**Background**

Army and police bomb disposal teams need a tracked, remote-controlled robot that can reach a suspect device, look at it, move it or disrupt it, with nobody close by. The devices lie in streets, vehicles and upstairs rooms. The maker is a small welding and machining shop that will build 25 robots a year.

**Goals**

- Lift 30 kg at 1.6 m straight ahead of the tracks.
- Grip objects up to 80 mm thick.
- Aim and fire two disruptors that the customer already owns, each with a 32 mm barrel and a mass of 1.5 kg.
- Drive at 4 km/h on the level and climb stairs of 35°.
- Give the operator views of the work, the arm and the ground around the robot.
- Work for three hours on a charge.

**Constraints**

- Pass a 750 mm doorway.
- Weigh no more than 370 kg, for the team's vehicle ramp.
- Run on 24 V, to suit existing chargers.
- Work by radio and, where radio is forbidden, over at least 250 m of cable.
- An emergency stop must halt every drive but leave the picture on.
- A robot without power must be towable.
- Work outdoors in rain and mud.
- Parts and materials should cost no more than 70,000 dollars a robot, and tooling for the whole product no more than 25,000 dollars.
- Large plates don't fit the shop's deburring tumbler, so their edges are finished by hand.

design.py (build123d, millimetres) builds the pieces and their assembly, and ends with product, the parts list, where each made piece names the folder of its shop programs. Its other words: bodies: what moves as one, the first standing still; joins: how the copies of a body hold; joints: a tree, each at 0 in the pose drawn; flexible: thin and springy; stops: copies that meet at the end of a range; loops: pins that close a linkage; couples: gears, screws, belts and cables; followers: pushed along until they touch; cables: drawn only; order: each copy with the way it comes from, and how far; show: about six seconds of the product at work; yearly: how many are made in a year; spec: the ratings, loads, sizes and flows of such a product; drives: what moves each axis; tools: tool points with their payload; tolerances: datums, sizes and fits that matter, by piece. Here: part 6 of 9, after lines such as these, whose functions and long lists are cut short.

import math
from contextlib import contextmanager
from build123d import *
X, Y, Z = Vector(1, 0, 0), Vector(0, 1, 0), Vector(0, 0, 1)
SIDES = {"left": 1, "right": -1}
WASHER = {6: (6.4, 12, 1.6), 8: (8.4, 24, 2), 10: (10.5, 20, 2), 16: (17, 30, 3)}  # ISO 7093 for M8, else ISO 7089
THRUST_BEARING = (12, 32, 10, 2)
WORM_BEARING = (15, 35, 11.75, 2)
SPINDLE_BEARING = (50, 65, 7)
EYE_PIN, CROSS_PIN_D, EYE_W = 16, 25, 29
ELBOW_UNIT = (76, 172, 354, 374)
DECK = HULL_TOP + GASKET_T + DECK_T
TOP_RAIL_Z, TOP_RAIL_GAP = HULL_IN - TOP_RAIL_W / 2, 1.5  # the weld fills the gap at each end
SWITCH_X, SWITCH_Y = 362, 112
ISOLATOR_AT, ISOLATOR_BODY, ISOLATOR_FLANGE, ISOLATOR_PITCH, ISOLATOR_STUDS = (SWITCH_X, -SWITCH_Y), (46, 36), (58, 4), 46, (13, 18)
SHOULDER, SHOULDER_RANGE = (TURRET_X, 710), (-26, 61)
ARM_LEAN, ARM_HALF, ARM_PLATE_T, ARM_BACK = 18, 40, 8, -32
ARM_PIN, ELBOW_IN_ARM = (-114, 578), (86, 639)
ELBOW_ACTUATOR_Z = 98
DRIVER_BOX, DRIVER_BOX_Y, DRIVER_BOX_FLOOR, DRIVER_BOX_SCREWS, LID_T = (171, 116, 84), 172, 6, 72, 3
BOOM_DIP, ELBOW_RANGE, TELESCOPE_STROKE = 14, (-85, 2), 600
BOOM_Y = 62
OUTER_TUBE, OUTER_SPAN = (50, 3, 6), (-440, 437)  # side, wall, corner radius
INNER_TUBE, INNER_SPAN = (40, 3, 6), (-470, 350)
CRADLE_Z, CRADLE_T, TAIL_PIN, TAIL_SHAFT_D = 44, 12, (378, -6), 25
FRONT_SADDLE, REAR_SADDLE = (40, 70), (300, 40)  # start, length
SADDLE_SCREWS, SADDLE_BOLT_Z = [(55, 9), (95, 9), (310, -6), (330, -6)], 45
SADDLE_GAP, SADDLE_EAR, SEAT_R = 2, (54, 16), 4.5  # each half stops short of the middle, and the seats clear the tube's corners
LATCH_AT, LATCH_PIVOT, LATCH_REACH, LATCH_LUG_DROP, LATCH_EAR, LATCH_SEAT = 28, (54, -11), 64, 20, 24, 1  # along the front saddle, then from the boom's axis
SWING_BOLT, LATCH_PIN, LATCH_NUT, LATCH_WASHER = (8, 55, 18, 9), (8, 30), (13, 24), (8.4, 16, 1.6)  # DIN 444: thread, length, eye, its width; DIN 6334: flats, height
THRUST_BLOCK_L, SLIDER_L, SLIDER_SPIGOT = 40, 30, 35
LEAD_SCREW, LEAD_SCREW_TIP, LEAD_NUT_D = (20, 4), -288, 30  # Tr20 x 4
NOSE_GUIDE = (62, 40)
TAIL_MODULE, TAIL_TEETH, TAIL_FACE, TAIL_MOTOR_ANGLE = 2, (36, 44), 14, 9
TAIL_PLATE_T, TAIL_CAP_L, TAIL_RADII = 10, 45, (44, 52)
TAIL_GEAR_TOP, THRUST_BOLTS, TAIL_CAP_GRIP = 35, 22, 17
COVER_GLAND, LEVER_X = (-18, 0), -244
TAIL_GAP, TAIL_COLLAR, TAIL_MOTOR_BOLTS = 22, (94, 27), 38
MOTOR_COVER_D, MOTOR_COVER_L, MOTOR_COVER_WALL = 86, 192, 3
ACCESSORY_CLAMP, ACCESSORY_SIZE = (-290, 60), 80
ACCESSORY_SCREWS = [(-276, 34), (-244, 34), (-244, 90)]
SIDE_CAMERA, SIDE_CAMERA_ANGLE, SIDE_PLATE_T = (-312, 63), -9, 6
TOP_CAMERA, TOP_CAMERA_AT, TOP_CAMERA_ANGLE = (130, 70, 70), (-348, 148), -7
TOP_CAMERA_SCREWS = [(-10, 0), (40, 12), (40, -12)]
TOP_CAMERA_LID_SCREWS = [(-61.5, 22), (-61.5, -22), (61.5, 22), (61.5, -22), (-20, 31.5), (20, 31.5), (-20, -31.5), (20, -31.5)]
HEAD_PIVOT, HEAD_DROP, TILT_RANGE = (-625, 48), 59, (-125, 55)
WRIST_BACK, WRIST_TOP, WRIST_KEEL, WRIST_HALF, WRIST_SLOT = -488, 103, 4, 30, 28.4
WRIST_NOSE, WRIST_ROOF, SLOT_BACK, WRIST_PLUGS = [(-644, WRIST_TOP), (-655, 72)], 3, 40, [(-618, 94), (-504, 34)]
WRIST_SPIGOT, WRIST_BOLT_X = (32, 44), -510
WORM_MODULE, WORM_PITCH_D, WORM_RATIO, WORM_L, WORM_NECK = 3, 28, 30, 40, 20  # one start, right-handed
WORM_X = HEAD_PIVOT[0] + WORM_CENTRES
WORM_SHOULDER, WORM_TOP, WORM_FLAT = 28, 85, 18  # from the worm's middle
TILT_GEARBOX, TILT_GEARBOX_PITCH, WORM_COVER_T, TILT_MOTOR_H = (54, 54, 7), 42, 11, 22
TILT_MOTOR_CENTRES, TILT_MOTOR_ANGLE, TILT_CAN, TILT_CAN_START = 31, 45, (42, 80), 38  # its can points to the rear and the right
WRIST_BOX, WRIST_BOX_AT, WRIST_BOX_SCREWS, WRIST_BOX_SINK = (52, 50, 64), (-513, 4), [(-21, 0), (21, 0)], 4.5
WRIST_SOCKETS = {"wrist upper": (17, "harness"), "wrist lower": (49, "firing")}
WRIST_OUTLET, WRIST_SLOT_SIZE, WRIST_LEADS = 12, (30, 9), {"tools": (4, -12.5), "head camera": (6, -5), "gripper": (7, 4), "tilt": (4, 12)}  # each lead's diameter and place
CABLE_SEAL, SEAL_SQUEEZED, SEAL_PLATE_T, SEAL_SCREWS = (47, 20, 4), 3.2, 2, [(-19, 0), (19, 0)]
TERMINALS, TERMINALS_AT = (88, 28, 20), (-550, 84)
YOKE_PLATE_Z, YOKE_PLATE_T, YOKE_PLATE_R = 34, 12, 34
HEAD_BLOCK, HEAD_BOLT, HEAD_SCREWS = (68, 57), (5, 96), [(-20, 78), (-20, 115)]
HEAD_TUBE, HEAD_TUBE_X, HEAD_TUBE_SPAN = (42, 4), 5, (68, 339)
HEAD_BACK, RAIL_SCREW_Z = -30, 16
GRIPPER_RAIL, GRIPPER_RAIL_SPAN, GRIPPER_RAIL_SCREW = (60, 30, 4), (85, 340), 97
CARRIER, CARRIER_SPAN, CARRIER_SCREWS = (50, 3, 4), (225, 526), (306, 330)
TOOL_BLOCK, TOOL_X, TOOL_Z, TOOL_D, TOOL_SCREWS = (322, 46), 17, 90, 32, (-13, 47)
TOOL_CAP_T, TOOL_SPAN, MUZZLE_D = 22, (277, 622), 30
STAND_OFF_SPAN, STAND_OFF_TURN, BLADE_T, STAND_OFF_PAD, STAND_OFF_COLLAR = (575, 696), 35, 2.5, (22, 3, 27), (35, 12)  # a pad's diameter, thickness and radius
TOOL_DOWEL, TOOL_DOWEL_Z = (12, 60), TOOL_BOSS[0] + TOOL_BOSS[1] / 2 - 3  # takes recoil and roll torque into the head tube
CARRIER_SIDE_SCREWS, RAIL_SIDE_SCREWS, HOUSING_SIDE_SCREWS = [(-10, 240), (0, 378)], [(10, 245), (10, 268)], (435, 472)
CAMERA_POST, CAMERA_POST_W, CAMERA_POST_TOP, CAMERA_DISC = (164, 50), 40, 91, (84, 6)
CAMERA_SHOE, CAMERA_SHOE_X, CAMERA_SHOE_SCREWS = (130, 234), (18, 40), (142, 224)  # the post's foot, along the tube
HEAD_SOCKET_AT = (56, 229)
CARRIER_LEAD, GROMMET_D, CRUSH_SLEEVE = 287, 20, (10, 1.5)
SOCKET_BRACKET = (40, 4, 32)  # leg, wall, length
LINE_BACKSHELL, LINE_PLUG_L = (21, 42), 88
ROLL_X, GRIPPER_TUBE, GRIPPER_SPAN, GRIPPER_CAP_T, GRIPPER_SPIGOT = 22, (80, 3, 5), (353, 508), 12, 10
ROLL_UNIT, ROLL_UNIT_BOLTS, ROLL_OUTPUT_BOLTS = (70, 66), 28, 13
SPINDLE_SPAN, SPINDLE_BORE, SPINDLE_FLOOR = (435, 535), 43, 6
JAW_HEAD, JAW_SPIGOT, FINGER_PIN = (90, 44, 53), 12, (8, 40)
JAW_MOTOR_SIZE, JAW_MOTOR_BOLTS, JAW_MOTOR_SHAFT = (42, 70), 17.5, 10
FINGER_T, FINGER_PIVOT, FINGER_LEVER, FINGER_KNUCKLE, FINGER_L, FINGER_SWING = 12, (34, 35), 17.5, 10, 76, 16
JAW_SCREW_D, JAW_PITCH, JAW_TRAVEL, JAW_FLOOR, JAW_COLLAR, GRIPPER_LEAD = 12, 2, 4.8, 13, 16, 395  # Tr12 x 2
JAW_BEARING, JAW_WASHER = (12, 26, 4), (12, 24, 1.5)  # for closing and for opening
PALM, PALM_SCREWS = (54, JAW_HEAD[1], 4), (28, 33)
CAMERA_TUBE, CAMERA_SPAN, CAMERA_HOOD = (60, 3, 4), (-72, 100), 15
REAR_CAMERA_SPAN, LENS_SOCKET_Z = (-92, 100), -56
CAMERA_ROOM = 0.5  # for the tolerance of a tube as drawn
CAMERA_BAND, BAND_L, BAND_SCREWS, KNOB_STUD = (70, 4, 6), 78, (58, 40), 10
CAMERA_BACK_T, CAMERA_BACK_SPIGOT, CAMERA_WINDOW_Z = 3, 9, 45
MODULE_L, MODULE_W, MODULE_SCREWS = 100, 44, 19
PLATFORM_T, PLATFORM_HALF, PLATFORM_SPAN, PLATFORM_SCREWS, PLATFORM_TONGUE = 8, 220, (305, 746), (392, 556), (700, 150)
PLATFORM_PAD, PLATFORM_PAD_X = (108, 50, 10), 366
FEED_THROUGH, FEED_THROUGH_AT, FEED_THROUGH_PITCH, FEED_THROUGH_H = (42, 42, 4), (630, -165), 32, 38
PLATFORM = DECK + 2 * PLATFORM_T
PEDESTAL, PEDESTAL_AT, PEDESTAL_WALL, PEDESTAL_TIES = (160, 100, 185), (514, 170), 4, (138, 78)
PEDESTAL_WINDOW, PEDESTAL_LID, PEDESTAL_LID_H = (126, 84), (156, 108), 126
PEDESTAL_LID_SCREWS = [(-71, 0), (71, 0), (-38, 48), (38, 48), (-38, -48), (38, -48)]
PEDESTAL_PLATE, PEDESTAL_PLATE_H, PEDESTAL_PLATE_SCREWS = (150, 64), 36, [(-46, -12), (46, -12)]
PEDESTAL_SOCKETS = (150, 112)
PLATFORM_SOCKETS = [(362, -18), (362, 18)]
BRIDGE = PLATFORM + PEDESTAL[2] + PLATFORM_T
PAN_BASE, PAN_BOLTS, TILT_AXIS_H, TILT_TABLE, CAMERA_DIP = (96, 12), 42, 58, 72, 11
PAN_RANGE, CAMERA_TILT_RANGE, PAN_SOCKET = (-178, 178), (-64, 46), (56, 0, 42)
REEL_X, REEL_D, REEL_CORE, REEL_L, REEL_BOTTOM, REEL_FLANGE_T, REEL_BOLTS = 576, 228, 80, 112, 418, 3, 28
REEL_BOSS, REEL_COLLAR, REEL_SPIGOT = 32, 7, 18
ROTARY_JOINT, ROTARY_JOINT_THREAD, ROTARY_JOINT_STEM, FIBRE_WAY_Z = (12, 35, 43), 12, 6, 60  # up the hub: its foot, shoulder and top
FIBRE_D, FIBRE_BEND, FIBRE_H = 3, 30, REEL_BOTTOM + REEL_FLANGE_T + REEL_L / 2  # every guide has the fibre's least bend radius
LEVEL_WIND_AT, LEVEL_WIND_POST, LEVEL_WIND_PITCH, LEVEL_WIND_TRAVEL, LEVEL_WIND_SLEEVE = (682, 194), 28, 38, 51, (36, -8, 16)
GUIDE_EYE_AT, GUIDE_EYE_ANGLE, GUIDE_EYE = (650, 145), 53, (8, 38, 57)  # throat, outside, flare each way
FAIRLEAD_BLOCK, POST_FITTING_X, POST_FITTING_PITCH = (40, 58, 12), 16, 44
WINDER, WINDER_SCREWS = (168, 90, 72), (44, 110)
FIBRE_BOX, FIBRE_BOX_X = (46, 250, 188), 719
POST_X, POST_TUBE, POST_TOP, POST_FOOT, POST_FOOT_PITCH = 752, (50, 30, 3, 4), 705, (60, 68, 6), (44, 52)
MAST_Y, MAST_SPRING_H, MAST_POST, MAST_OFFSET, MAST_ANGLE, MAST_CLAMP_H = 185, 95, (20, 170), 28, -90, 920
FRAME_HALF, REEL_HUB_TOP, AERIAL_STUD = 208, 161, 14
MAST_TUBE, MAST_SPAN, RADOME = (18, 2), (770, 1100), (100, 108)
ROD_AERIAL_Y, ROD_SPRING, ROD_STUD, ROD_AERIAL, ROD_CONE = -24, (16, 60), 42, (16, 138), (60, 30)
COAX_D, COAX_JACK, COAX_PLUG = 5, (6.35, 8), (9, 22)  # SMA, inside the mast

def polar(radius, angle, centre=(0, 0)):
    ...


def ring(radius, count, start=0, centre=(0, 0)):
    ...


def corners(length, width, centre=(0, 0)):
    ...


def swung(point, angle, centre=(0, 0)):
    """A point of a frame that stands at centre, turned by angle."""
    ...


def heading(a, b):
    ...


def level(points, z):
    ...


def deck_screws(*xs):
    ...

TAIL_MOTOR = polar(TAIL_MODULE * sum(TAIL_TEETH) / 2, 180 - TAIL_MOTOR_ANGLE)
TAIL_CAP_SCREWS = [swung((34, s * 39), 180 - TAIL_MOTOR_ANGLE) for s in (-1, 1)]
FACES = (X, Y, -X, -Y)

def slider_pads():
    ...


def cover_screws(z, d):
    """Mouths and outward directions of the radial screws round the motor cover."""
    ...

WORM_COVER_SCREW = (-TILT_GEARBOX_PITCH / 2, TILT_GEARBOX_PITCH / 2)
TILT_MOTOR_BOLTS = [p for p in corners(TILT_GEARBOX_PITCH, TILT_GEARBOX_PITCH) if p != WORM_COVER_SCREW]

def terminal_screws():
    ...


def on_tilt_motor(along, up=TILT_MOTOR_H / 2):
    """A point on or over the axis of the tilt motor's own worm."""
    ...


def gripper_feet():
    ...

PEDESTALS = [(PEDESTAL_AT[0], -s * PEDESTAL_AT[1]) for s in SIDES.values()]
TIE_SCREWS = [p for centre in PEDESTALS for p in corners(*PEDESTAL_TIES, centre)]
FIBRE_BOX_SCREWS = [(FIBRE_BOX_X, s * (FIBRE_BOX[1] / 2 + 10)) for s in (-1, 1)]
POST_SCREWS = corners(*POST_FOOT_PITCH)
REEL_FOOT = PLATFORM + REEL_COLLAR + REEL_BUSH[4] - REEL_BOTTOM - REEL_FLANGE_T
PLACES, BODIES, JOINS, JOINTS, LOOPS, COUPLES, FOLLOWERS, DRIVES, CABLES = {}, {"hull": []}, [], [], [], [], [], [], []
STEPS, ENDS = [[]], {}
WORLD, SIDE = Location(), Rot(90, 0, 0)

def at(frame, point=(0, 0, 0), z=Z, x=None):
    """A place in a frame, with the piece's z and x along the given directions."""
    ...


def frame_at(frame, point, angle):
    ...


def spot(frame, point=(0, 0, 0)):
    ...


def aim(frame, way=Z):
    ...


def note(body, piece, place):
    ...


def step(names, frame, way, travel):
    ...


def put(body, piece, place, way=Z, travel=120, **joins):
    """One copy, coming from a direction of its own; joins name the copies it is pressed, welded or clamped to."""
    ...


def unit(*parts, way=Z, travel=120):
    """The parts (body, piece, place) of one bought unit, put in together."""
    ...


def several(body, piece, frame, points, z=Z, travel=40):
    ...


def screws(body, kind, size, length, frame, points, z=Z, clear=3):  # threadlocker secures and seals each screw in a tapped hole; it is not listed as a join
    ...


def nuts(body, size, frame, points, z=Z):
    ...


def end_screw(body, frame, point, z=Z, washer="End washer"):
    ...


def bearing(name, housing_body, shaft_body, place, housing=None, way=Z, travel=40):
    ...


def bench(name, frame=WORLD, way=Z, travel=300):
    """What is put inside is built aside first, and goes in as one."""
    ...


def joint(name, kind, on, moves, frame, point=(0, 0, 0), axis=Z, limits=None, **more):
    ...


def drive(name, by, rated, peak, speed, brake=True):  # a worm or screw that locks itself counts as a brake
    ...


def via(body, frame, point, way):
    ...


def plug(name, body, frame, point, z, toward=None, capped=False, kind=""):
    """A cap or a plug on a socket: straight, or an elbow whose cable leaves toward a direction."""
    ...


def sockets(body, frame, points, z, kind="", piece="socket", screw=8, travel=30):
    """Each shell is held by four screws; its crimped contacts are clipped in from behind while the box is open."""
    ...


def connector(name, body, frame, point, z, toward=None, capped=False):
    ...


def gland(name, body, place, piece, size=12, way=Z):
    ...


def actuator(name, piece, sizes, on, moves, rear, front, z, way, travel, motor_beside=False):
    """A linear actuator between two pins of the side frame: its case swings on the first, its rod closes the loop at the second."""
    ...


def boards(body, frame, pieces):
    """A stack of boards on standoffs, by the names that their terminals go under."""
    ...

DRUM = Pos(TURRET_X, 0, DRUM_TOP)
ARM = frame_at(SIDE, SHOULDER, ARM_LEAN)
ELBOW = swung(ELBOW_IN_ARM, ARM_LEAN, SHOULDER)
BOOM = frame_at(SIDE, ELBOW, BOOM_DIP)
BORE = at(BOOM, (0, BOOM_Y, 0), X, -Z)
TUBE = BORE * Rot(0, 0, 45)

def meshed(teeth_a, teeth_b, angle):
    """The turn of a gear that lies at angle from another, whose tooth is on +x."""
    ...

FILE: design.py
def build_boom():
    nose, tail = OUTER_SPAN
    with bench("telescope"):
        tube = put("boom", "Outer boom", TUBE)
        saddle = at(BORE, (0, 0, REAR_SADDLE[0]))
        put("boom", "Rear saddle", saddle, -X, clamp=tube)
        put("boom", "Rear saddle cap", at(saddle, x=-Y), Y, clamp=tube)
        screws("boom", "Cap", 8, 30, saddle, [(SADDLE_EAR[1], s * SADDLE_BOLT_Z, REAR_SADDLE[1] / 2) for s in (-1, 1)], X)
        put("boom", "Accessory clamp", at(BORE, (0, 0, ACCESSORY_CLAMP[0])), -Z, 260)
        edge = (OUTER_TUBE[0] / 2 - OUTER_TUBE[2]) * math.sqrt(2) + OUTER_TUBE[2]
        put("boom", "Clamping lever", at(BORE, (0, edge, LEVER_X), Y, Z))
        end = at(BORE, (0, 0, tail))
        with bench("inner boom", BORE, -Z, 1000):
            inner = put("inner boom", "Inner boom", TUBE)
            put("inner boom", "Wrist coupling", BORE, -Z, weld=inner)
            put("boom", "Nose guide", at(TUBE, (0, 0, nose)), travel=850)
            with bench("lead screw", BORE, Z, 700):
                slider = put("inner boom", "Boom slider", at(TUBE, (0, 0, INNER_SPAN[1])))
                for point, face in slider_pads():
                    put("inner boom", "Slider pad", at(TUBE, point + Z * INNER_SPAN[1], face), travel=10, press=slider)
                nut = put("inner boom", "Lead nut", at(TUBE, (0, 0, INNER_SPAN[1] + SLIDER_L)))
                screw = put("lead screw", "Lead screw", end, travel=750)
                tip = at(BORE, (0, 0, LEAD_SCREW_TIP), -Z)
                put("lead screw", "Washer M8", tip)  # stops the slider 3 past the end of its stroke
                screws("lead screw", "Cap", 8, 16, tip, [(0, 0, WASHER[8][2])])
            for face in FACES:
                screws("inner boom", "Countersunk", 4, 8, TUBE, [face * INNER_TUBE[0] / 2 + Z * (INNER_SPAN[1] - 20)], face)
        put("boom", "Thrust block", at(TUBE, (0, 0, tail)))
        for face in FACES:
            screws("boom", "Button", 4, 10, TUBE, [face * NOSE_GUIDE[0] / 2 + Z * (nose + 10)], face)
            screws("boom", "Button", 6, 12, TUBE, [face * OUTER_TUBE[0] / 2 + Z * (tail - 30)], face)
        for k in (2, 1):
            bearing("Thrust bearing", "boom", "lead screw", at(end, (0, 0, -k * THRUST_BEARING[2])), travel=90)
        face = frame_at(end, (*TAIL_MOTOR, -TAIL_GAP), 0)
        shaft = frame_at(end, TAIL_MOTOR, meshed(*TAIL_TEETH, 180 - TAIL_MOTOR_ANGLE) + 180)
        with bench("telescope drive", end, Z, 300):
            put("boom", "Tail plate", end)
            several("boom", "Motor pillar", end, ring(TAIL_MOTOR_BOLTS, 5, 30, TAIL_MOTOR), -Z)
            motor = unit(("boom", "Telescope motor case", face), ("telescope motor", "Telescope motor shaft", at(shaft, (0, 0, -TAIL_GAP))), way=-Z)
            screws("boom", "Countersunk", 6, 45, end, level(ring(TAIL_MOTOR_BOLTS, 5, 30, TAIL_MOTOR), TAIL_PLATE_T))
            cover = at(face, (0, 0, -TAIL_COLLAR[1]))
            put("boom", "Motor cover", cover, -Z, 220)
            put("boom", "Motor cover end", at(cover, (0, 0, -MOTOR_COVER_L)), -Z)
            for point, way in cover_screws(-16, MOTOR_COVER_D) + cover_screws(7 - MOTOR_COVER_L, MOTOR_COVER_D):
                screws("boom", "Button", 5, 10, cover, [point], way)
            outlet = at(cover, (*COVER_GLAND, -MOTOR_COVER_L - 2), -Z)
            gland("telescope gland", "boom", outlet, "Cable gland")
            ENDS["telescope motor"] = via("boom", outlet, (0, 0, -26), Z)
        screws("boom", "Countersunk", 5, 20, end, level(ring(THRUST_BOLTS, 4), TAIL_PLATE_T))
        gears = []
        for body, piece, place in (("telescope motor", "Motor gear", shaft), ("lead screw", "Screw gear", end)):
            gears.append(put(body, piece, place))
            screws(body, "Set", 5, 8, place, [(13, 0, TAIL_PLATE_T + 6)], X)
        nuts("lead screw", 10, end, [(0, 0, TAIL_GEAR_TOP)])
        put("boom", "Tail cap", at(end, (0, 0, TAIL_PLATE_T)))
        several("boom", "Cap screw M4x25", end, level(TAIL_CAP_SCREWS, TAIL_PLATE_T + TAIL_CAP_GRIP), travel=60)
    latches = [at(BORE, (s * LATCH_PIVOT[0], LATCH_PIVOT[1], FRONT_SADDLE[0] + LATCH_AT), Y) for s in (-1, 1)]
    with bench("front saddle", BORE, -Y, 120):
        lugged = put("boom", "Front saddle", at(BORE, (0, 0, FRONT_SADDLE[0])), clamp=tube)
        for latch in latches:
            put("boom", "Swing bolt", latch, travel=30)
            put("boom", "Latch pin", at(latch, (0, -LATCH_PIN[1] / 2, 0), Y), travel=40, press=lugged)
    put("boom", "Saddle cap", at(BORE, (0, 0, FRONT_SADDLE[0])), Y, clamp=tube)
    for latch in latches:
        seat = at(latch, (0, 0, LATCH_EAR - LATCH_SEAT - LATCH_PIVOT[1]))
        put("boom", "Latch washer", seat, travel=30)
        put("boom", "Latch nut", at(seat, (0, 0, LATCH_WASHER[2])), travel=30)
    bars = []
    for s in SIDES.values():
        bars.append(put("boom", "Cradle bar", at(BOOM, (0, 0, s * (CRADLE_Z + CRADLE_T / 2))), s * Z))
        screws("boom", "Button", 8, 25, BOOM, level(SADDLE_SCREWS, s * (CRADLE_Z + CRADLE_T)), s * Z)
    put("boom", "Tail shaft", at(BOOM, TAIL_PIN), travel=220, press=bars)
    half = ACCESSORY_SIZE / 2
    put("boom", "Side camera plate", at(BOOM, (0, 0, half)))
    put("boom", "Top camera disc", at(BOOM, (0, 0, -half)), -Z)
    for s in SIDES.values():
        screws("boom", "Countersunk", 6, 16, BOOM, level(ACCESSORY_SCREWS, s * (half + SIDE_PLATE_T)), s * Z)
    build_camera("side camera", "boom", at(frame_at(BOOM, (*SIDE_CAMERA, half + SIDE_PLATE_T), SIDE_CAMERA_ANGLE), z=-X, x=-Y))
    box, (length, _, height) = frame_at(BOOM, (*TOP_CAMERA_AT, -half), TOP_CAMERA_ANGLE), TOP_CAMERA
    with bench("top camera", BOOM, Y):
        housing = put("boom", "Top camera case", box)
        put("boom", "Camera module", at(box, (length / 2 - 7, 0, 38), -X, Z), X)
        screws("boom", "Button", 3, 12, box, [(length / 2, 0, 38 + s * MODULE_SCREWS) for s in (-1, 1)], X)
        put("boom", "Round window", at(box, (3 - length / 2, 0, 38), -X), glue=housing)
        connector("top camera", "boom", box, (length / 2, 0, 38), X, Z)
        cable(4, [ENDS["top camera inside"], via("boom", box, (length / 2 - 17, 0, 38), -X)])
        put("boom", "Top camera lid", at(box, (0, 0, height)))
        screws("boom", "Button", 3, 8, box, level(TOP_CAMERA_LID_SCREWS, height + LID_T))
    screws("boom", "Button", 5, 12, box, level(TOP_CAMERA_SCREWS, -SIDE_PLATE_T), -Z)
    joint("elbow", "hinge", "lower arm", "boom", BOOM, limits=ELBOW_RANGE)
    joint("telescope", "slide", "boom", "inner boom", BORE, axis=-Z, limits=(0, TELESCOPE_STROKE))
    joint("lead screw", "hinge", "boom", "lead screw", end)
    joint("telescope motor", "hinge", "boom", "telescope motor", shaft)
    COUPLES.append({"follows": "lead screw", "drive": "telescope", "ratio": 360 / LEAD_SCREW[1], "between": [screw, nut], "unit": True})
    COUPLES.append({"follows": "telescope motor", "drive": "lead screw", "ratio": -TAIL_TEETH[0] / TAIL_TEETH[1], "between": gears})
    drive("telescope", motor, 2400, 2700, 14)


def build_elbow():
    with bench("boom", BOOM, Y):
        build_boom()
    put("boom", "Elbow pin", BOOM, travel=150)
    for side, s in SIDES.items():
        end_screw("boom", BOOM, (0, 0, s * (CRADLE_Z + CRADLE_T)), s * Z)
        parts = actuator(f"{side} elbow actuator", "Elbow actuator", ELBOW_UNIT, "lower arm", "boom", swung(ARM_PIN, ARM_LEAN, SHOULDER), swung(TAIL_PIN, BOOM_DIP, ELBOW), s * ELBOW_ACTUATOR_Z, s * Z, 120)
        for body, frame, pin in (("lower arm", ARM, ARM_PIN), ("boom", BOOM, TAIL_PIN)):
            nuts(body, 10, frame, [(*pin, s * (ELBOW_ACTUATOR_Z + EYE_W / 2 + 0.2))], s * Z)
    drive("elbow", parts, 1000, 1000, 6)  # both actuators, though one is named, on their lever as drawn; it grows fourfold as the boom rises


HEAD = frame_at(BOOM, HEAD_PIVOT, 90 + HEAD_DROP)
SPINE = at(HEAD, z=Y)
GRIPPER = at(SPINE, (ROLL_X, 0, 0))


def build_camera(name, body, mount):
    """A camera in its band; the mount has z along the line of sight and y out of the mounting face."""
    side, wall, _ = CAMERA_BAND
    sleeve = at(mount, (0, side / 2, 0))
    put(body, "Camera band", sleeve, Y)
    screws(body, "Countersunk", 4, 8 if name == "side camera" else 10, mount, [(x, wall, z) for z, x in corners(*BAND_SCREWS)], Y)
    slack = (side - 2 * wall - CAMERA_TUBE[0]) / 2
    camera = at(sleeve, (-slack, -slack, 0))
    on_head, at_rear = name == "head camera", body.endswith("tilt")
    back = at(camera, (0, 0, (REAR_CAMERA_SPAN if at_rear else CAMERA_SPAN)[0]))
    with bench(f"{name} body", camera, Z, 130):
        put(body, "Camera window", at(camera, (0, -CAMERA_ROOM / 2, CAMERA_WINDOW_Z)), glue=put(body, "Rear camera body" if at_rear else "Camera body", camera))  # it stands on the floor, and the sealant fills the rest
        with bench(f"{name} back", camera, -Z, 130):
            put(body, "Head camera back" if on_head else "Camera back", back)
            put(body, "Camera module", at(back, (0, 0, CAMERA_BACK_SPIGOT)))
            screws(body, "Button", 3, 16, back, [(s * MODULE_SCREWS, 0, -CAMERA_BACK_T) for s in (-1, 1)], -Z)
        for s in (-1, 1):
            screws(body, "Countersunk", 3, 8, back, [(0, s * CAMERA_TUBE[0] / 2, 5)], s * Y)
    put(body, "Camera knob", at(sleeve, (CAMERA_TUBE[0] / 2 - slack, 0, 0), X), travel=15)
    ENDS[name + " module"] = via(body, back, (0, 0, CAMERA_BACK_SPIGOT + 10), Z)
    if on_head:
        gland(name, body, at(back, (0, 0, -CAMERA_BACK_T), -Z), "Cable gland")
    else:
        connector(name, body, back, (0, 0, -CAMERA_BACK_T), -Z, None if at_rear else Y)
        cable(4, [ENDS[name + " inside"], ENDS[name + " module"]])
    if at_rear:  # zoom and focus have a lead of their own
        connector(name + " lens", body, camera, (0, CAMERA_TUBE[0] / 2, LENS_SOCKET_Z), Y, -Z)
        cable(4, [ENDS[name + " lens inside"], via(body, camera, (0, MODULE_W / 2, LENS_SOCKET_Z), -Y)])


def build_wrist():
    body, (_, y) = "inner boom", HEAD_PIVOT
    upright = at(BOOM, (WORM_X, y, 0), Y)
    in_mesh = upright * Rot(0, 0, (180 - WORM_RATIO * (90 + HEAD_DROP)) % 360)
    with bench("wrist", BOOM, -X, 100):
        wrist = put(body, "Wrist body", BOOM)
        with bench("worm with bearings", upright, travel=120):
            worm = put("tilt worm", "Tilt worm", in_mesh)
            for z, way in ((-WORM_SHOULDER - WORM_BEARING[2], -Z), (WORM_SHOULDER, Z)):
                JOINS.append([bearing("Worm bearing", body, "tilt worm", at(upright, (0, 0, z)), way=way, travel=70), worm, "press"])
        wheel = step([note("head", "Tilt worm wheel", HEAD)], BOOM, -X, 120)[0]
        put("head", "Tilt shaft", HEAD)
        for s in SIDES.values():
            put(body, "Pivot bush", at(BOOM, (*HEAD_PIVOT, s * WRIST_HALF), s * Z), press=wrist)
        seat = WRIST_TOP - y + WORM_COVER_T
        put(body, "Worm cover", at(upright, (0, 0, WRIST_TOP - y)))
        screws(body, "Countersunk", 5, 20, upright, [(*WORM_COVER_SCREW, seat)])
        motor = unit((body, "Tilt motor case", at(upright, (0, 0, seat))), ("tilt worm", "Tilt motor output", at(in_mesh, (0, 0, seat))))
        screws(body, "Cap", 5, 45, upright, level(TILT_MOTOR_BOLTS, seat + TILT_MOTOR_H))
        ENDS["tilt motor"] = via(body, at(upright, (0, 0, seat)), on_tilt_motor(TILT_CAN_START, TILT_MOTOR_H + 6), polar(-1, TILT_MOTOR_ANGLE))
        box = at(BOOM, (WRIST_BOX_AT[0], WRIST_TOP + WRIST_BOX[2], WRIST_BOX_AT[1]), -Y, -Z)
        outlet = at(box, (0, -WRIST_BOX[1] / 2, WRIST_OUTLET), -Y)
        with bench("wrist box", box, -Z, 120):
            put(body, "Wrist junction box", box)
            for z, kind in WRIST_SOCKETS.values():
                sockets(body, box, [(0, WRIST_BOX[1] / 2, z)], Y, kind)
            put(body, "Cable seal", outlet)
            put(body, "Cable seal plate", at(outlet, (0, 0, SEAL_SQUEEZED)))
            screws(body, "Button", 3, 12, outlet, level(SEAL_SCREWS, SEAL_SQUEEZED + SEAL_PLATE_T))
        screws(body, "Cap", 4, 70, box, level(WRIST_BOX_SCREWS, WRIST_BOX_SINK), -Z)
        for name, (z, kind) in WRIST_SOCKETS.items():
            plug(name, body, box, (0, WRIST_BOX[1] / 2, z), Y, kind=kind)
        for name, (_, x) in WRIST_LEADS.items():
            ENDS[f"{name} outlet"], ENDS[f"{name} outlet stub"] = (via(body, outlet, (x, 0, 0), way) for way in (Z, -Z))
        put(body, "Tool terminals", at(BOOM, (*TERMINALS_AT, WRIST_HALF)))
        screws(body, "Button", 4, 12, BOOM, level(terminal_screws(), WRIST_HALF + 6))
        screws(body, "Button", 4, 8, BOOM, level(WRIST_PLUGS, WRIST_HALF))  # blank the accessory threads
    screws(body, "Button", 8, 70, BOOM, [(WRIST_BOLT_X, BOOM_Y, WRIST_HALF)])
    nuts(body, 8, BOOM, [(WRIST_BOLT_X, BOOM_Y, -WRIST_HALF)], -Z)
    joint("head tilt", "hinge", body, "head", HEAD, limits=TILT_RANGE)
    joint("tilt worm", "hinge", body, "tilt worm", upright)
    COUPLES.append({"follows": "tilt worm", "drive": "head tilt", "ratio": -WORM_RATIO, "between": [worm, wheel]})
    drive("head tilt", motor, 320, 400, 6.4)  # 22 N m through 30:1 at an efficiency of a half; the motor's own worm locks itself, and the peak is limited by current


def socket_bracket(name, place, inside):
    """An angle with a socket on the inner or outer face of its free leg."""
    seat = at(place, (SOCKET_BRACKET[1] * inside, 23, 0), X if inside else -X)
    put("head", "Socket bracket", place, Y)
    screws("head", "Button", 4, 10, place, [(22, SOCKET_BRACKET[1], s * 8) for s in (-1, 1)], Y)
    sockets("head", seat, [(0, 0, 0)], Z, piece="line socket", travel=LINE_BACKSHELL[1] + 5)
    put("head", "Line plug", seat, travel=12)
    ENDS[name], ENDS[name + " inside"] = via("head", seat, (0, 0, LINE_PLUG_L), Z), via("head", seat, (0, 0, -LINE_BACKSHELL[1]), -Z)


def build_head():
    outer = YOKE_PLATE_Z + YOKE_PLATE_T
    put("head", "Head yoke plate", at(HEAD, (0, 0, outer - YOKE_PLATE_T / 2)))
    put("head", "Head block", SPINE, Y)
    put("head", "Head yoke plate", at(HEAD, (0, 0, YOKE_PLATE_T / 2 - outer)), -Z)
    for s in SIDES.values():
        end_screw("head", HEAD, (0, 0, s * outer), s * Z, "Tilt end cap")
        screws("head", "Button", 6, 20, HEAD, level(HEAD_SCREWS, s * outer), s * Z)
    put("head", "Head tube", at(SPINE, (HEAD_TUBE_X, 0, 0)))
    screws("head", "Cap", 10, 110, HEAD, [(*HEAD_BOLT, outer)])
    nuts("head", 10, HEAD, [(*HEAD_BOLT, -outer)], -Z)
    post = at(SPINE, (0, 0, CAMERA_POST[0] + CAMERA_POST[1] / 2))
    put("head", "Camera post", SPINE, X)
    screws("head", "Cap", 5, 20, SPINE, [(CAMERA_SHOE_X[1], 0, z) for z in CAMERA_SHOE_SCREWS], X)
    put("head", "Camera disc", at(post, (CAMERA_POST_TOP, 0, 0), X, Z))
    table = CAMERA_POST_TOP + CAMERA_DISC[1]
    screws("head", "Countersunk", 6, 16, post, [(table, s * 12, 0) for s in (-1, 1)], X)
    socket_bracket("head socket", at(SPINE, (HEAD_SOCKET_AT[0], -CAMERA_POST_W / 2, HEAD_SOCKET_AT[1]), -X, -Z), inside=True)
    build_camera("head camera", "head", at(post, (table, 0, 0), Z, -Y))
    block = put("head", "Tool block", SPINE)
    put("head", "Tool dowel", at(SPINE, (HEAD_BACK + 2, 0, TOOL_DOWEL_Z), X), -Z, 70, press=block)
    floor = HEAD_BACK - GRIPPER_RAIL[2]
    put("head", "Gripper rail", at(SPINE, (HEAD_BACK, 0, 0)), -X, 60)
    screws("head", "Button", 6, 12, SPINE, [(floor, s * RAIL_SCREW_Z, GRIPPER_RAIL_SCREW) for s in (-1, 1)], -X)
    carrier = at(SPINE, (floor - CARRIER[0] / 2, 0, 0))
    put("head", "Carrier plug", at(carrier, (0, 0, CARRIER_SPAN[1])), press=put("head", "Gripper carrier", carrier, -X))
    for s in (-1, 1):  # blank the accessory threads
        for width, places in ((CARRIER[0], CARRIER_SIDE_SCREWS), (GRIPPER_RAIL[0], RAIL_SIDE_SCREWS)):
            screws("head", "Button", 4, 8, carrier, [(x, s * width / 2, z) for x, z in places], s * Y)
    several("head", "Crush sleeve", SPINE, [(floor - CARRIER[1], s * RAIL_SCREW_Z, z) for s in (-1, 1) for z in (*CARRIER_SCREWS, *gripper_feet())], -X, 60)
    screws("head", "Button", 6, 65, SPINE, [(floor - CARRIER[0], s * RAIL_SCREW_Z, z) for s in (-1, 1) for z in CARRIER_SCREWS], -X)
    for s, z in ((-1, CARRIER_LEAD), (1, GRIPPER_LEAD)):
        put("head", "Grommet", at(carrier, (s * (CARRIER[0] - CARRIER[1]) / 2, 0, z), s * X), travel=10)
    socket_bracket("gripper socket", at(SPINE, (floor - CARRIER[0], 0, CARRIER_SPAN[0]), -Y, Z), inside=False)
    with bench("gripper", SPINE, X, 150):
        build_gripper()
    screws("head", "Button", 6, 60, SPINE, [(floor - CARRIER[0], s * RAIL_SCREW_Z, z) for s in (-1, 1) for z in gripper_feet()], -X)
    middle = TOOL_BLOCK[0] + TOOL_BLOCK[1] / 2
    for s in (-1, 1):
        tool = at(SPINE, (TOOL_X, s * TOOL_Z, 0))
        barrel = put("head", "Tool barrel", tool, s * Y, clamp=block)
        put("head", "Tool clamp cap", at(tool, (0, 0, middle), s * Z), Y, clamp=barrel)
        screws("head", "Cap", 10, 40, SPINE, [(x, s * (TOOL_Z + 1 + TOOL_CAP_T), middle) for x in TOOL_SCREWS], s * Y)
        muzzle = frame_at(tool, (0, 0, TOOL_SPAN[1]), 90 + STAND_OFF_TURN)
        put("head", "Tool stand off", muzzle)
        screws("head", "Set", 4, 8, muzzle, [(*polar(MUZZLE_D / 2 + 8, 45), -STAND_OFF_COLLAR[1] / 2)], Vector(polar(1, 45)))


def build_gripper():
    start, end = GRIPPER_SPAN
    put("head", "Gripper rear cap", at(GRIPPER, (0, 0, start)))
    roll = unit(("head", "Roll actuator case", at(GRIPPER, (0, 0, start + GRIPPER_SPIGOT))), ("gripper", "Roll actuator output", at(GRIPPER, (0, 0, SPINDLE_SPAN[0]))))
    screws("head", "Countersunk", 5, 30, GRIPPER, level(ring(ROLL_UNIT_BOLTS, 4), start - GRIPPER_CAP_T), -Z)
    put("head", "Gripper housing", GRIPPER, travel=200)
    put("head", "Grommet", at(GRIPPER, ((GRIPPER_TUBE[1] - GRIPPER_TUBE[0]) / 2, 0, GRIPPER_LEAD), -X), travel=10)
    with bench("gripper spindle", GRIPPER, Z, 120):
        cap = put("head", "Gripper front cap", at(GRIPPER, (0, 0, end), -Z))
        inner = bearing("Spindle bearing", "head", "gripper", at(GRIPPER, (0, 0, end + GRIPPER_CAP_T - SPINDLE_BEARING[2])), cap)
        put("gripper", "Gripper spindle", GRIPPER, -Z, 60, press=inner)
    several("gripper", "Cap screw M5x14", GRIPPER, level(ring(ROLL_OUTPUT_BOLTS, 4), SPINDLE_SPAN[0] + SPINDLE_FLOOR), travel=120)
    for s in (-1, 1):
        screws("head", "Button", 4, 8, GRIPPER, [(28, s * GRIPPER_TUBE[0] / 2, z) for z in (start + 5.5, *HOUSING_SIDE_SCREWS, end - 5.5)], s * Y)
    jaws, face = at(GRIPPER, (0, 0, SPINDLE_SPAN[1])), at(GRIPPER, (0, 0, SPINDLE_SPAN[1] - JAW_SPIGOT))
    joint("gripper roll", "hinge", "head", "gripper", jaws)
    joint("jaws", "slide", "gripper", "jaw nut", jaws, (0, 0, FINGER_PIVOT[1]), limits=(-JAW_TRAVEL, JAW_TRAVEL))
    joint("jaw screw", "hinge", "gripper", "jaw screw", face)
    with bench("jaws", jaws, Z, 120):
        head = put("gripper", "Jaw head", jaws)
        with bench("jaw drive", jaws, -Z, 80):
            motor = unit(("gripper", "Jaw motor case", face), ("jaw screw", "Jaw motor shaft", face))
            put("gripper", "Jaw thrust washer", face)
            screw = put("jaw screw", "Jaw screw", face)
            unit(("gripper", "Jaw bearing washer", at(face, (0, 0, JAW_COLLAR + JAW_BEARING[2] - 1))), ("jaw screw", "Jaw bearing cage", at(face, (0, 0, JAW_COLLAR))), travel=60)
        screws("gripper", "Cap", 4, 35, jaws, [(s * JAW_MOTOR_BOLTS, 0, JAW_FLOOR) for s in (-1, 1)])
        with bench("finger pair", jaws, Z, 60):
            put("jaw nut", "Jaw crosshead", at(jaws, (0, 0, FINGER_PIVOT[1]), -Y))
            nut = put("jaw nut", "Jaw nut", at(jaws, (0, 0, FINGER_PIVOT[1])))
            for name, s in (("upper finger", 1), ("lower finger", -1)):
                pivot = at(jaws, (s * FINGER_PIVOT[0], 0, FINGER_PIVOT[1]), -s * Y, s * X)
                place = pivot * Rot(0, 0, -FINGER_SWING)
                put(name, "Finger pad", place, glue=put(name, "Finger", place))
                joint(name, "hinge", "gripper", name, pivot)
                LOOPS.append({"type": "slot", "between": ["jaw nut", name], "at": spot(pivot, (-FINGER_LEVER, 0)), "axis": aim(pivot), "along": aim(pivot, X)})
        for s in (-1, 1):
            put("gripper", "Finger pin", at(jaws, (s * FINGER_PIVOT[0], -FINGER_PIN[1] / 2, FINGER_PIVOT[1]), Y), press=head)
        put("gripper", "Palm plate", at(jaws, (0, 0, JAW_HEAD[2])), Y)
        screws("gripper", "Countersunk", 4, 12, jaws, level(corners(*PALM_SCREWS), JAW_HEAD[2] + PALM[2]))
    for s in (-1, 1):
        screws("gripper", "Button", 5, 10, jaws, [(0, s * SPINDLE_BEARING[0] / 2, -JAW_SPIGOT / 2)], s * Y)
    COUPLES.append({"follows": "jaw screw", "drive": "jaws", "ratio": -360 / JAW_PITCH, "between": [screw, nut], "unit": True})
    drive("gripper roll", roll, 25, 40, 48)
    drive("jaws", motor, 7500, 7500, 1.6)  # at the nut, limited by current; each finger presses with 990 N


def build_pan_tilt(side, centre):
    base = at(WORLD, (*centre, BRIDGE))
    cradle = frame_at(base * SIDE, (0, TILT_AXIS_H), CAMERA_DIP)
    pan, tilt = f"{side} camera pan", f"{side} camera tilt"
    parts = unit(("hull", "Pan tilt base", base * Rot(0, 0, 45)), (pan, "Pan tilt body", base), (tilt, "Pan tilt cradle", cradle))
    screws("hull", "Button", 5, 16, base, level(ring(PAN_BOLTS, 4, 45), -PLATFORM_T), -Z)
    connector(pan, pan, base, PAN_SOCKET, X, -SIDES[side] * Y)
    joint(pan, "hinge", "hull", pan, base, limits=PAN_RANGE)
    joint(tilt, "hinge", pan, tilt, cradle, limits=CAMERA_TILT_RANGE)
    drive(pan, parts[:2], 4, 5, 30)
    drive(tilt, parts[1:], 4, 5, 30)
    return f"{side} camera", tilt, at(cradle, (0, TILT_TABLE, 0), -X, Z)

def build_platform():
    several("hull", "Platform bearer", WORLD, [(0, s * TOP_RAIL_Z, DECK) for s in (-1, 1)], travel=20)
    put("hull", "Platform gasket", at(WORLD, (0, 0, DECK)), glue="Deck-1")
    platform = put("hull", "Platform", at(WORLD, (0, 0, PLATFORM)))
    several("hull", "Platform pad", WORLD, [(0, s * TOP_RAIL_Z, PLATFORM) for s in (-1, 1)], travel=20)
    for x, raised in zip(PLATFORM_SCREWS, (PLATFORM_PAD[2], 0)):
        screws("hull", "Cap", 8, 40 + raised, WORLD, level(deck_screws(x), PLATFORM + raised))
    put("hull", "Fibre feed through", at(WORLD, (*FEED_THROUGH_AT, PLATFORM)))
    screws("hull", "Cap", 4, 10, WORLD, level(corners(FEED_THROUGH_PITCH, FEED_THROUGH_PITCH, FEED_THROUGH_AT), PLATFORM + FEED_THROUGH[2]))
    put("hull", "Isolator", at(WORLD, (*ISOLATOR_AT, PLATFORM)))
    screws("hull", "Cap", 4, 10, WORLD, level(corners(ISOLATOR_PITCH, ISOLATOR_PITCH, ISOLATOR_AT), PLATFORM + ISOLATOR_FLANGE[1]), clear=30)
    put("hull", "Stop button", at(WORLD, (SWITCH_X, SWITCH_Y, PLATFORM)))
    for (side, s), point in zip(SIDES.items(), PLATFORM_SOCKETS):
        connector(f"{side} platform socket", "hull", WORLD, (*point, PLATFORM), Z)
    put("hull", "Reel spindle", at(WORLD, (REEL_X, 0, PLATFORM)), press=platform)
    column = at(WORLD, (*LEVEL_WIND_AT, PLATFORM))
    traverse = unit(("hull", "Level wind column", column), ("level wind", "Level wind guide", at(WORLD, (*LEVEL_WIND_AT, FIBRE_H))))
    screws("hull", "Cap", 4, 10, column, level(ring(LEVEL_WIND_PITCH / 2, 2, 90), 4))
    joint("level wind", "slide", "hull", "level wind", column, (0, 0, FIBRE_H - PLATFORM), limits=(-LEVEL_WIND_TRAVEL, LEVEL_WIND_TRAVEL))
    drive("level wind", traverse, 60, 100, 15)
    reel = at(WORLD, (REEL_X, 0, REEL_BOTTOM + REEL_FLANGE_T))
    with bench("reel"):
        hub = put("reel", "Reel hub", reel)
        unit(("reel", "Rotary joint rotor", reel), ("hull", "Rotary joint stem", at(reel, (0, 0, ROTARY_JOINT[0]), -Z)), way=-Z)
        put("reel", "Reel bush", at(reel, (0, 0, REEL_FOOT), -Z), press=hub)
        for z, way in ((0, -Z), (REEL_L, Z)):
            put("reel", "Reel flange", at(reel, (0, 0, z), way))
            screws("reel", "Button", 5, 12, at(reel, (0, 0, z), way), level(ring(REEL_BOLTS, 3, 60), REEL_FLANGE_T))
        put("reel", "Fibre coil", reel, "wound")
    screws("hull", "Set", 4, 8, WORLD, [(REEL_X + ROTARY_JOINT_STEM / 2 + 7, 0, PLATFORM + REEL_COLLAR / 2)], X)
    length, width, _ = PEDESTAL
    for (side, s), centre, inside in zip(SIDES.items(), PEDESTALS, ({"camera board": "Axis driver board"}, {"radio": "Radio"})):
        stand = at(WORLD, (*centre, PLATFORM), Z, s * X)
        with bench(f"{side} pedestal"):
            put("hull", "Camera pedestal", stand)
            boards("hull", at(stand, (0, width / 2 - PEDESTAL_WALL, PEDESTAL_LID_H), -Y), inside)
            lid, plate = (at(stand, (0, -width / 2, z), -Y) for z in (PEDESTAL_LID_H, PEDESTAL_PLATE_H))
            put("hull", "Pedestal lid", lid)
            screws("hull", "Button", 4, 8, lid, level(PEDESTAL_LID_SCREWS, LID_T))
            put("hull", "Pedestal plate", plate)
            screws("hull", "Button", 8, 16, plate, level(PEDESTAL_PLATE_SCREWS, 2))
            step([note("hull", "Lock nut M8", at(plate, (*p, -PEDESTAL_WALL), -Z)) for p in PEDESTAL_PLATE_SCREWS], stand, [12 * Y, -50 * Z], 0)
            for end, way in (("front", -1), ("rear", 1)):
                for row, z in zip(("upper", "lower"), PEDESTAL_SOCKETS):
                    toward = -way * s * Z if row == "upper" and way > 0 else Z if row == "upper" else Y if way < 0 else -Z
                    connector(f"{side} pedestal {end} {row}", "hull", stand, (s * way * length / 2, -22, z), s * way * X, toward, capped=(side, end, row) == ("left", "rear", "lower"))
    with bench("bridge"):
        put("hull", "Bridge", at(WORLD, (0, 0, BRIDGE)))
        cameras = [build_pan_tilt(side, centre) for side, centre in zip(SIDES, PEDESTALS)]
    screws("hull", "Cap", 8, 200, WORLD, level(TIE_SCREWS, BRIDGE))
    for camera in cameras:
        build_camera(*camera)
    top = at(WORLD, (REEL_X, 0, BRIDGE))
    winder = unit(("hull", "Winder case", top), ("reel", "Winder shaft", at(top, z=-Z)))
    screws("hull", "Cap", 5, 12, top, level(corners(*WINDER_SCREWS), 4))
    screws("reel", "Set", 5, 6, reel, [(10, 0, REEL_HUB_TOP - 10)], X)
    joint("reel", "hinge", "hull", "reel", reel)
    drive("reel", winder, 1, 2, 780, brake=False)
    put("hull", "Fibre converter", at(WORLD, (FIBRE_BOX_X, 0, PLATFORM)), X)
    screws("hull", "Cap", 6, 12, WORLD, level(FIBRE_BOX_SCREWS, PLATFORM + 4))


FAIRLEAD = at(WORLD, (POST_X + POST_FITTING_X + FAIRLEAD_BLOCK[2] / 2, TOP_RAIL_Z - (POST_TUBE[1] + FAIRLEAD_BLOCK[0]) / 2, FIBRE_H), X)


def build_rear_frame():
    foot_z = DECK + PLATFORM_T
    with bench("rear frame", way=X):
        middle = at(SIDE, (POST_X, POST_TOP - POST_TUBE[1] / 2, 0))
        top = put("hull", "Frame top", middle)
        for s in (-1, 1):
            post = put("hull", "Frame post", at(WORLD, (POST_X, s * TOP_RAIL_Z, foot_z + POST_FOOT[2])), -Z, weld=top)
            put("hull", "Frame foot", at(WORLD, (POST_X, s * TOP_RAIL_Z, foot_z)), -Z, weld=post)
    screws("hull", "Cap", 6, 14, WORLD, [(POST_X + x, s * TOP_RAIL_Z + y, foot_z + POST_FOOT[2]) for s in (-1, 1) for x, y in POST_SCREWS])
    with bench("fairlead", way=X, travel=80):
        put("hull", "Fairlead", FAIRLEAD, press=put("hull", "Fairlead block", FAIRLEAD))
    screws("hull", "Cap", 5, 45, FAIRLEAD, [(-FAIRLEAD_BLOCK[0] / 2, s * POST_FITTING_PITCH / 2, -FAIRLEAD_BLOCK[2] / 2) for s in (-1, 1)], -X)
    cleat = at(WORLD, (POST_X + POST_FITTING_X, -TOP_RAIL_Z - POST_TUBE[1] / 2, FIBRE_H), -Y)
    put("hull", "Leader cleat", cleat)
    screws("hull", "Button", 5, 10, cleat, level(ring(POST_FITTING_PITCH / 2, 2, 90), 3))
    put("hull", "Whip aerial", at(WORLD, (POST_X, -MAST_Y, POST_TOP)))
    rod = at(WORLD, (POST_X, ROD_AERIAL_Y, POST_TOP))
    put("hull", "Rod aerial spring", rod)
    put("hull", "Lock nut M8", at(rod, (0, 0, -POST_TUBE[1]), -Z), travel=25)
    put("hull", "Rod aerial", at(rod, (0, 0, ROD_SPRING[1])))
    put("hull", "Rod aerial cone", at(rod, (0, 0, ROD_SPRING[1] + ROD_AERIAL[1])))
    mast = frame_at(WORLD, (POST_X, MAST_Y), MAST_ANGLE)
    put("hull", "Mast spring mount", at(mast, (0, 0, POST_TOP)))
    for s in (-1, 1):
        step([note("hull", "Lock nut M8", at(WORLD, (POST_X, -s * MAST_Y, POST_TOP - POST_TUBE[2]), -Z))], WORLD, [-12 * Z, -50 * s * Y], 0)
        put("hull", "Frame plug", at(middle, (0, 0, s * FRAME_HALF), s * Z), press=top)
    put("hull", "Mast post", at(mast, (0, 0, POST_TOP + MAST_SPRING_H)))
    put("hull", "Mast clamp", at(mast, (0, 0, MAST_CLAMP_H)))
    screws("hull", "Set", 6, 8, mast, [(-MAST_POST[0] / 2 - 8, 0, MAST_CLAMP_H)], -X)
    tube = put("hull", "Mast tube", at(mast, (MAST_OFFSET, 0, MAST_SPAN[0])), travel=220)
    screws("hull", "Set", 6, 8, mast, [(MAST_OFFSET + MAST_TUBE[0] / 2 + 8, 0, MAST_CLAMP_H)], X)
    top = at(mast, (MAST_OFFSET, 0, MAST_SPAN[1]))
    with bench("video aerial", travel=60):  # its feeder is threaded down the mast
        put("hull", "Video aerial", top, glue=tube)
        put("hull", "Coax plug", top, -Z, 20)
    foot = at(mast, (MAST_OFFSET, 0, MAST_SPAN[0]))
    put("hull", "Mast bung", foot, -Z, 14, press=tube)
    ENDS["mast foot"], ENDS["video aerial"] = via("hull", foot, (0, 0, -3), -Z), via("hull", top, (0, 0, -COAX_PLUG[1]), Z)


# Cables. A route gives its corners body by body, each in that body's frame.
FRAMES = {"hull": WORLD, "turret": DRUM, "lower_arm": ARM, "boom": BOOM, "inner_boom": BOOM, "head": HEAD}
CABLE_SWEEP = 14  # the widest bend, in diameters
THICK_COIL, THIN_COIL, TOOL_COIL = (26, 24, 0.1), (12.5, 34, 0.1), (9.5, 40, 0)  # radius, turns, bunching toward the middle
FIBRE = "#f26a1b plastic"
THICK_LOOP = [(-206, 88, 1150), (-206, 86, 1040), (-205, 80, 945), (-219, 76, 910), (-252, 72, 896), (-285, 68, 910), (-299, 66, 948), (-298, 64, 1050), (-286, 66, 1190)]
THIN_LOOP = [(82, -140, 1415), (95, -142, 1290), (118, -142, 1175), (156, -138, 1070), (167, -135, 1010)]


def route(d, start, end, straight, **bodies):
    """Points and directions from one end to another; straight is how far the cable runs on from each end to its first corner."""
    (first, a, out), (last, b, back) = ((body, Vector(point), Vector(way)) for body, point, way in (ENDS[start], ENDS[end]))
    between = [(body.replace("_", " "), Vector(spot(FRAMES[body], p))) for body, points in bodies.items() for p in points]
    knots = [(first, a), (first, a + out * straight[0]), *between, (last, b + back * straight[1]), (last, b)]
    legs = [q - p for (_, p), (_, q) in zip(knots, knots[1:])]
    turns = [0] + [math.tan(math.radians(max(u.get_angle(v), 1)) / 2) for u, v in zip(legs, legs[1:])] + [0]
    room = [leg.length / (s + t) for leg, s, t in zip(legs, turns, turns[1:])]
    points = [(first, a, out)]
    for k, (body, corner) in enumerate(knots[1:-1]):
        setback = min(room[k], room[k + 1], CABLE_SWEEP * d) * turns[k + 1]
        for way, sign in ((legs[k].normalized(), -1), (legs[k + 1].normalized(), 1)):
            point = corner + way * sign * setback
            if min((point - points[-1][1]).length, (point - b).length) > d / 2:
                points.append((body, point, way))
    return points + [(last, b, -back)]


def cable(d, points, finish="black rubber"):
    CABLES.append({"d": d, "finish": finish, "through": [[body, [round(v, 2) for v in point], [round(v, 4) for v in way]] for body, point, way in points]})


def lead(d, start, end, straight, finish="black rubber", **bodies):
    cable(d, route(d, start, end, straight, **bodies), finish)


def sealed_lead(d, *routes):
    """One lead from routes that follow each other through glands."""
    cable(d, [point for part in routes for point in part])


def guided_fibre():
    """From the coil, round the level wind's trumpet, to the fairlead's throat."""
    wound, bend = REEL_D / 2 - 9, FIBRE_BEND + FIBRE_D / 2
    centre = polar(GUIDE_EYE[0] / 2 + FIBRE_BEND, GUIDE_EYE_ANGLE - 90, GUIDE_EYE_AT)
    leaves = heading((REEL_X, 0), centre) + math.degrees(math.asin((wound + bend) / math.dist((REEL_X, 0), centre)))
    turn = [via("level wind", WORLD, (*polar(bend, angle + 90, centre), FIBRE_H), polar(1, angle)) for angle in (leaves, leaves / 2, 0)]
    return [via("hull", WORLD, (*polar(wound, leaves - 90, (REEL_X, 0)), FIBRE_H), polar(1, leaves)), *turn, ENDS["tether"]]


def hanging(name, loop, bodies, coil, skip=0):
    """A cable wound round a hanging line, less the quarter turns skipped at its start; its two ends are noted under its name."""
    (radius, turns, bunching), spine, points = coil, Edge.make_spline([Vector(p) for p in loop]), []

    def place(s):
        along = s + bunching * math.sin(2 * math.pi * s) / (2 * math.pi)
        return Plane(spine @ along, x_dir=(spine % along).cross(Y), z_dir=spine % along).from_local_coords(polar(radius, 360 * turns * s))

    for k in range(skip, 4 * turns + 1):
        s = 0.001 + 0.998 * k / (4 * turns)
        points.append((bodies[int(s * len(bodies))], place(s), (place(s + 0.0002) - place(s - 0.0002)).normalized()))
    ENDS[name + " start"], ENDS[name + " end"] = (*points[0][:2], -points[0][2]), points[-1]
    return points[1:-1]
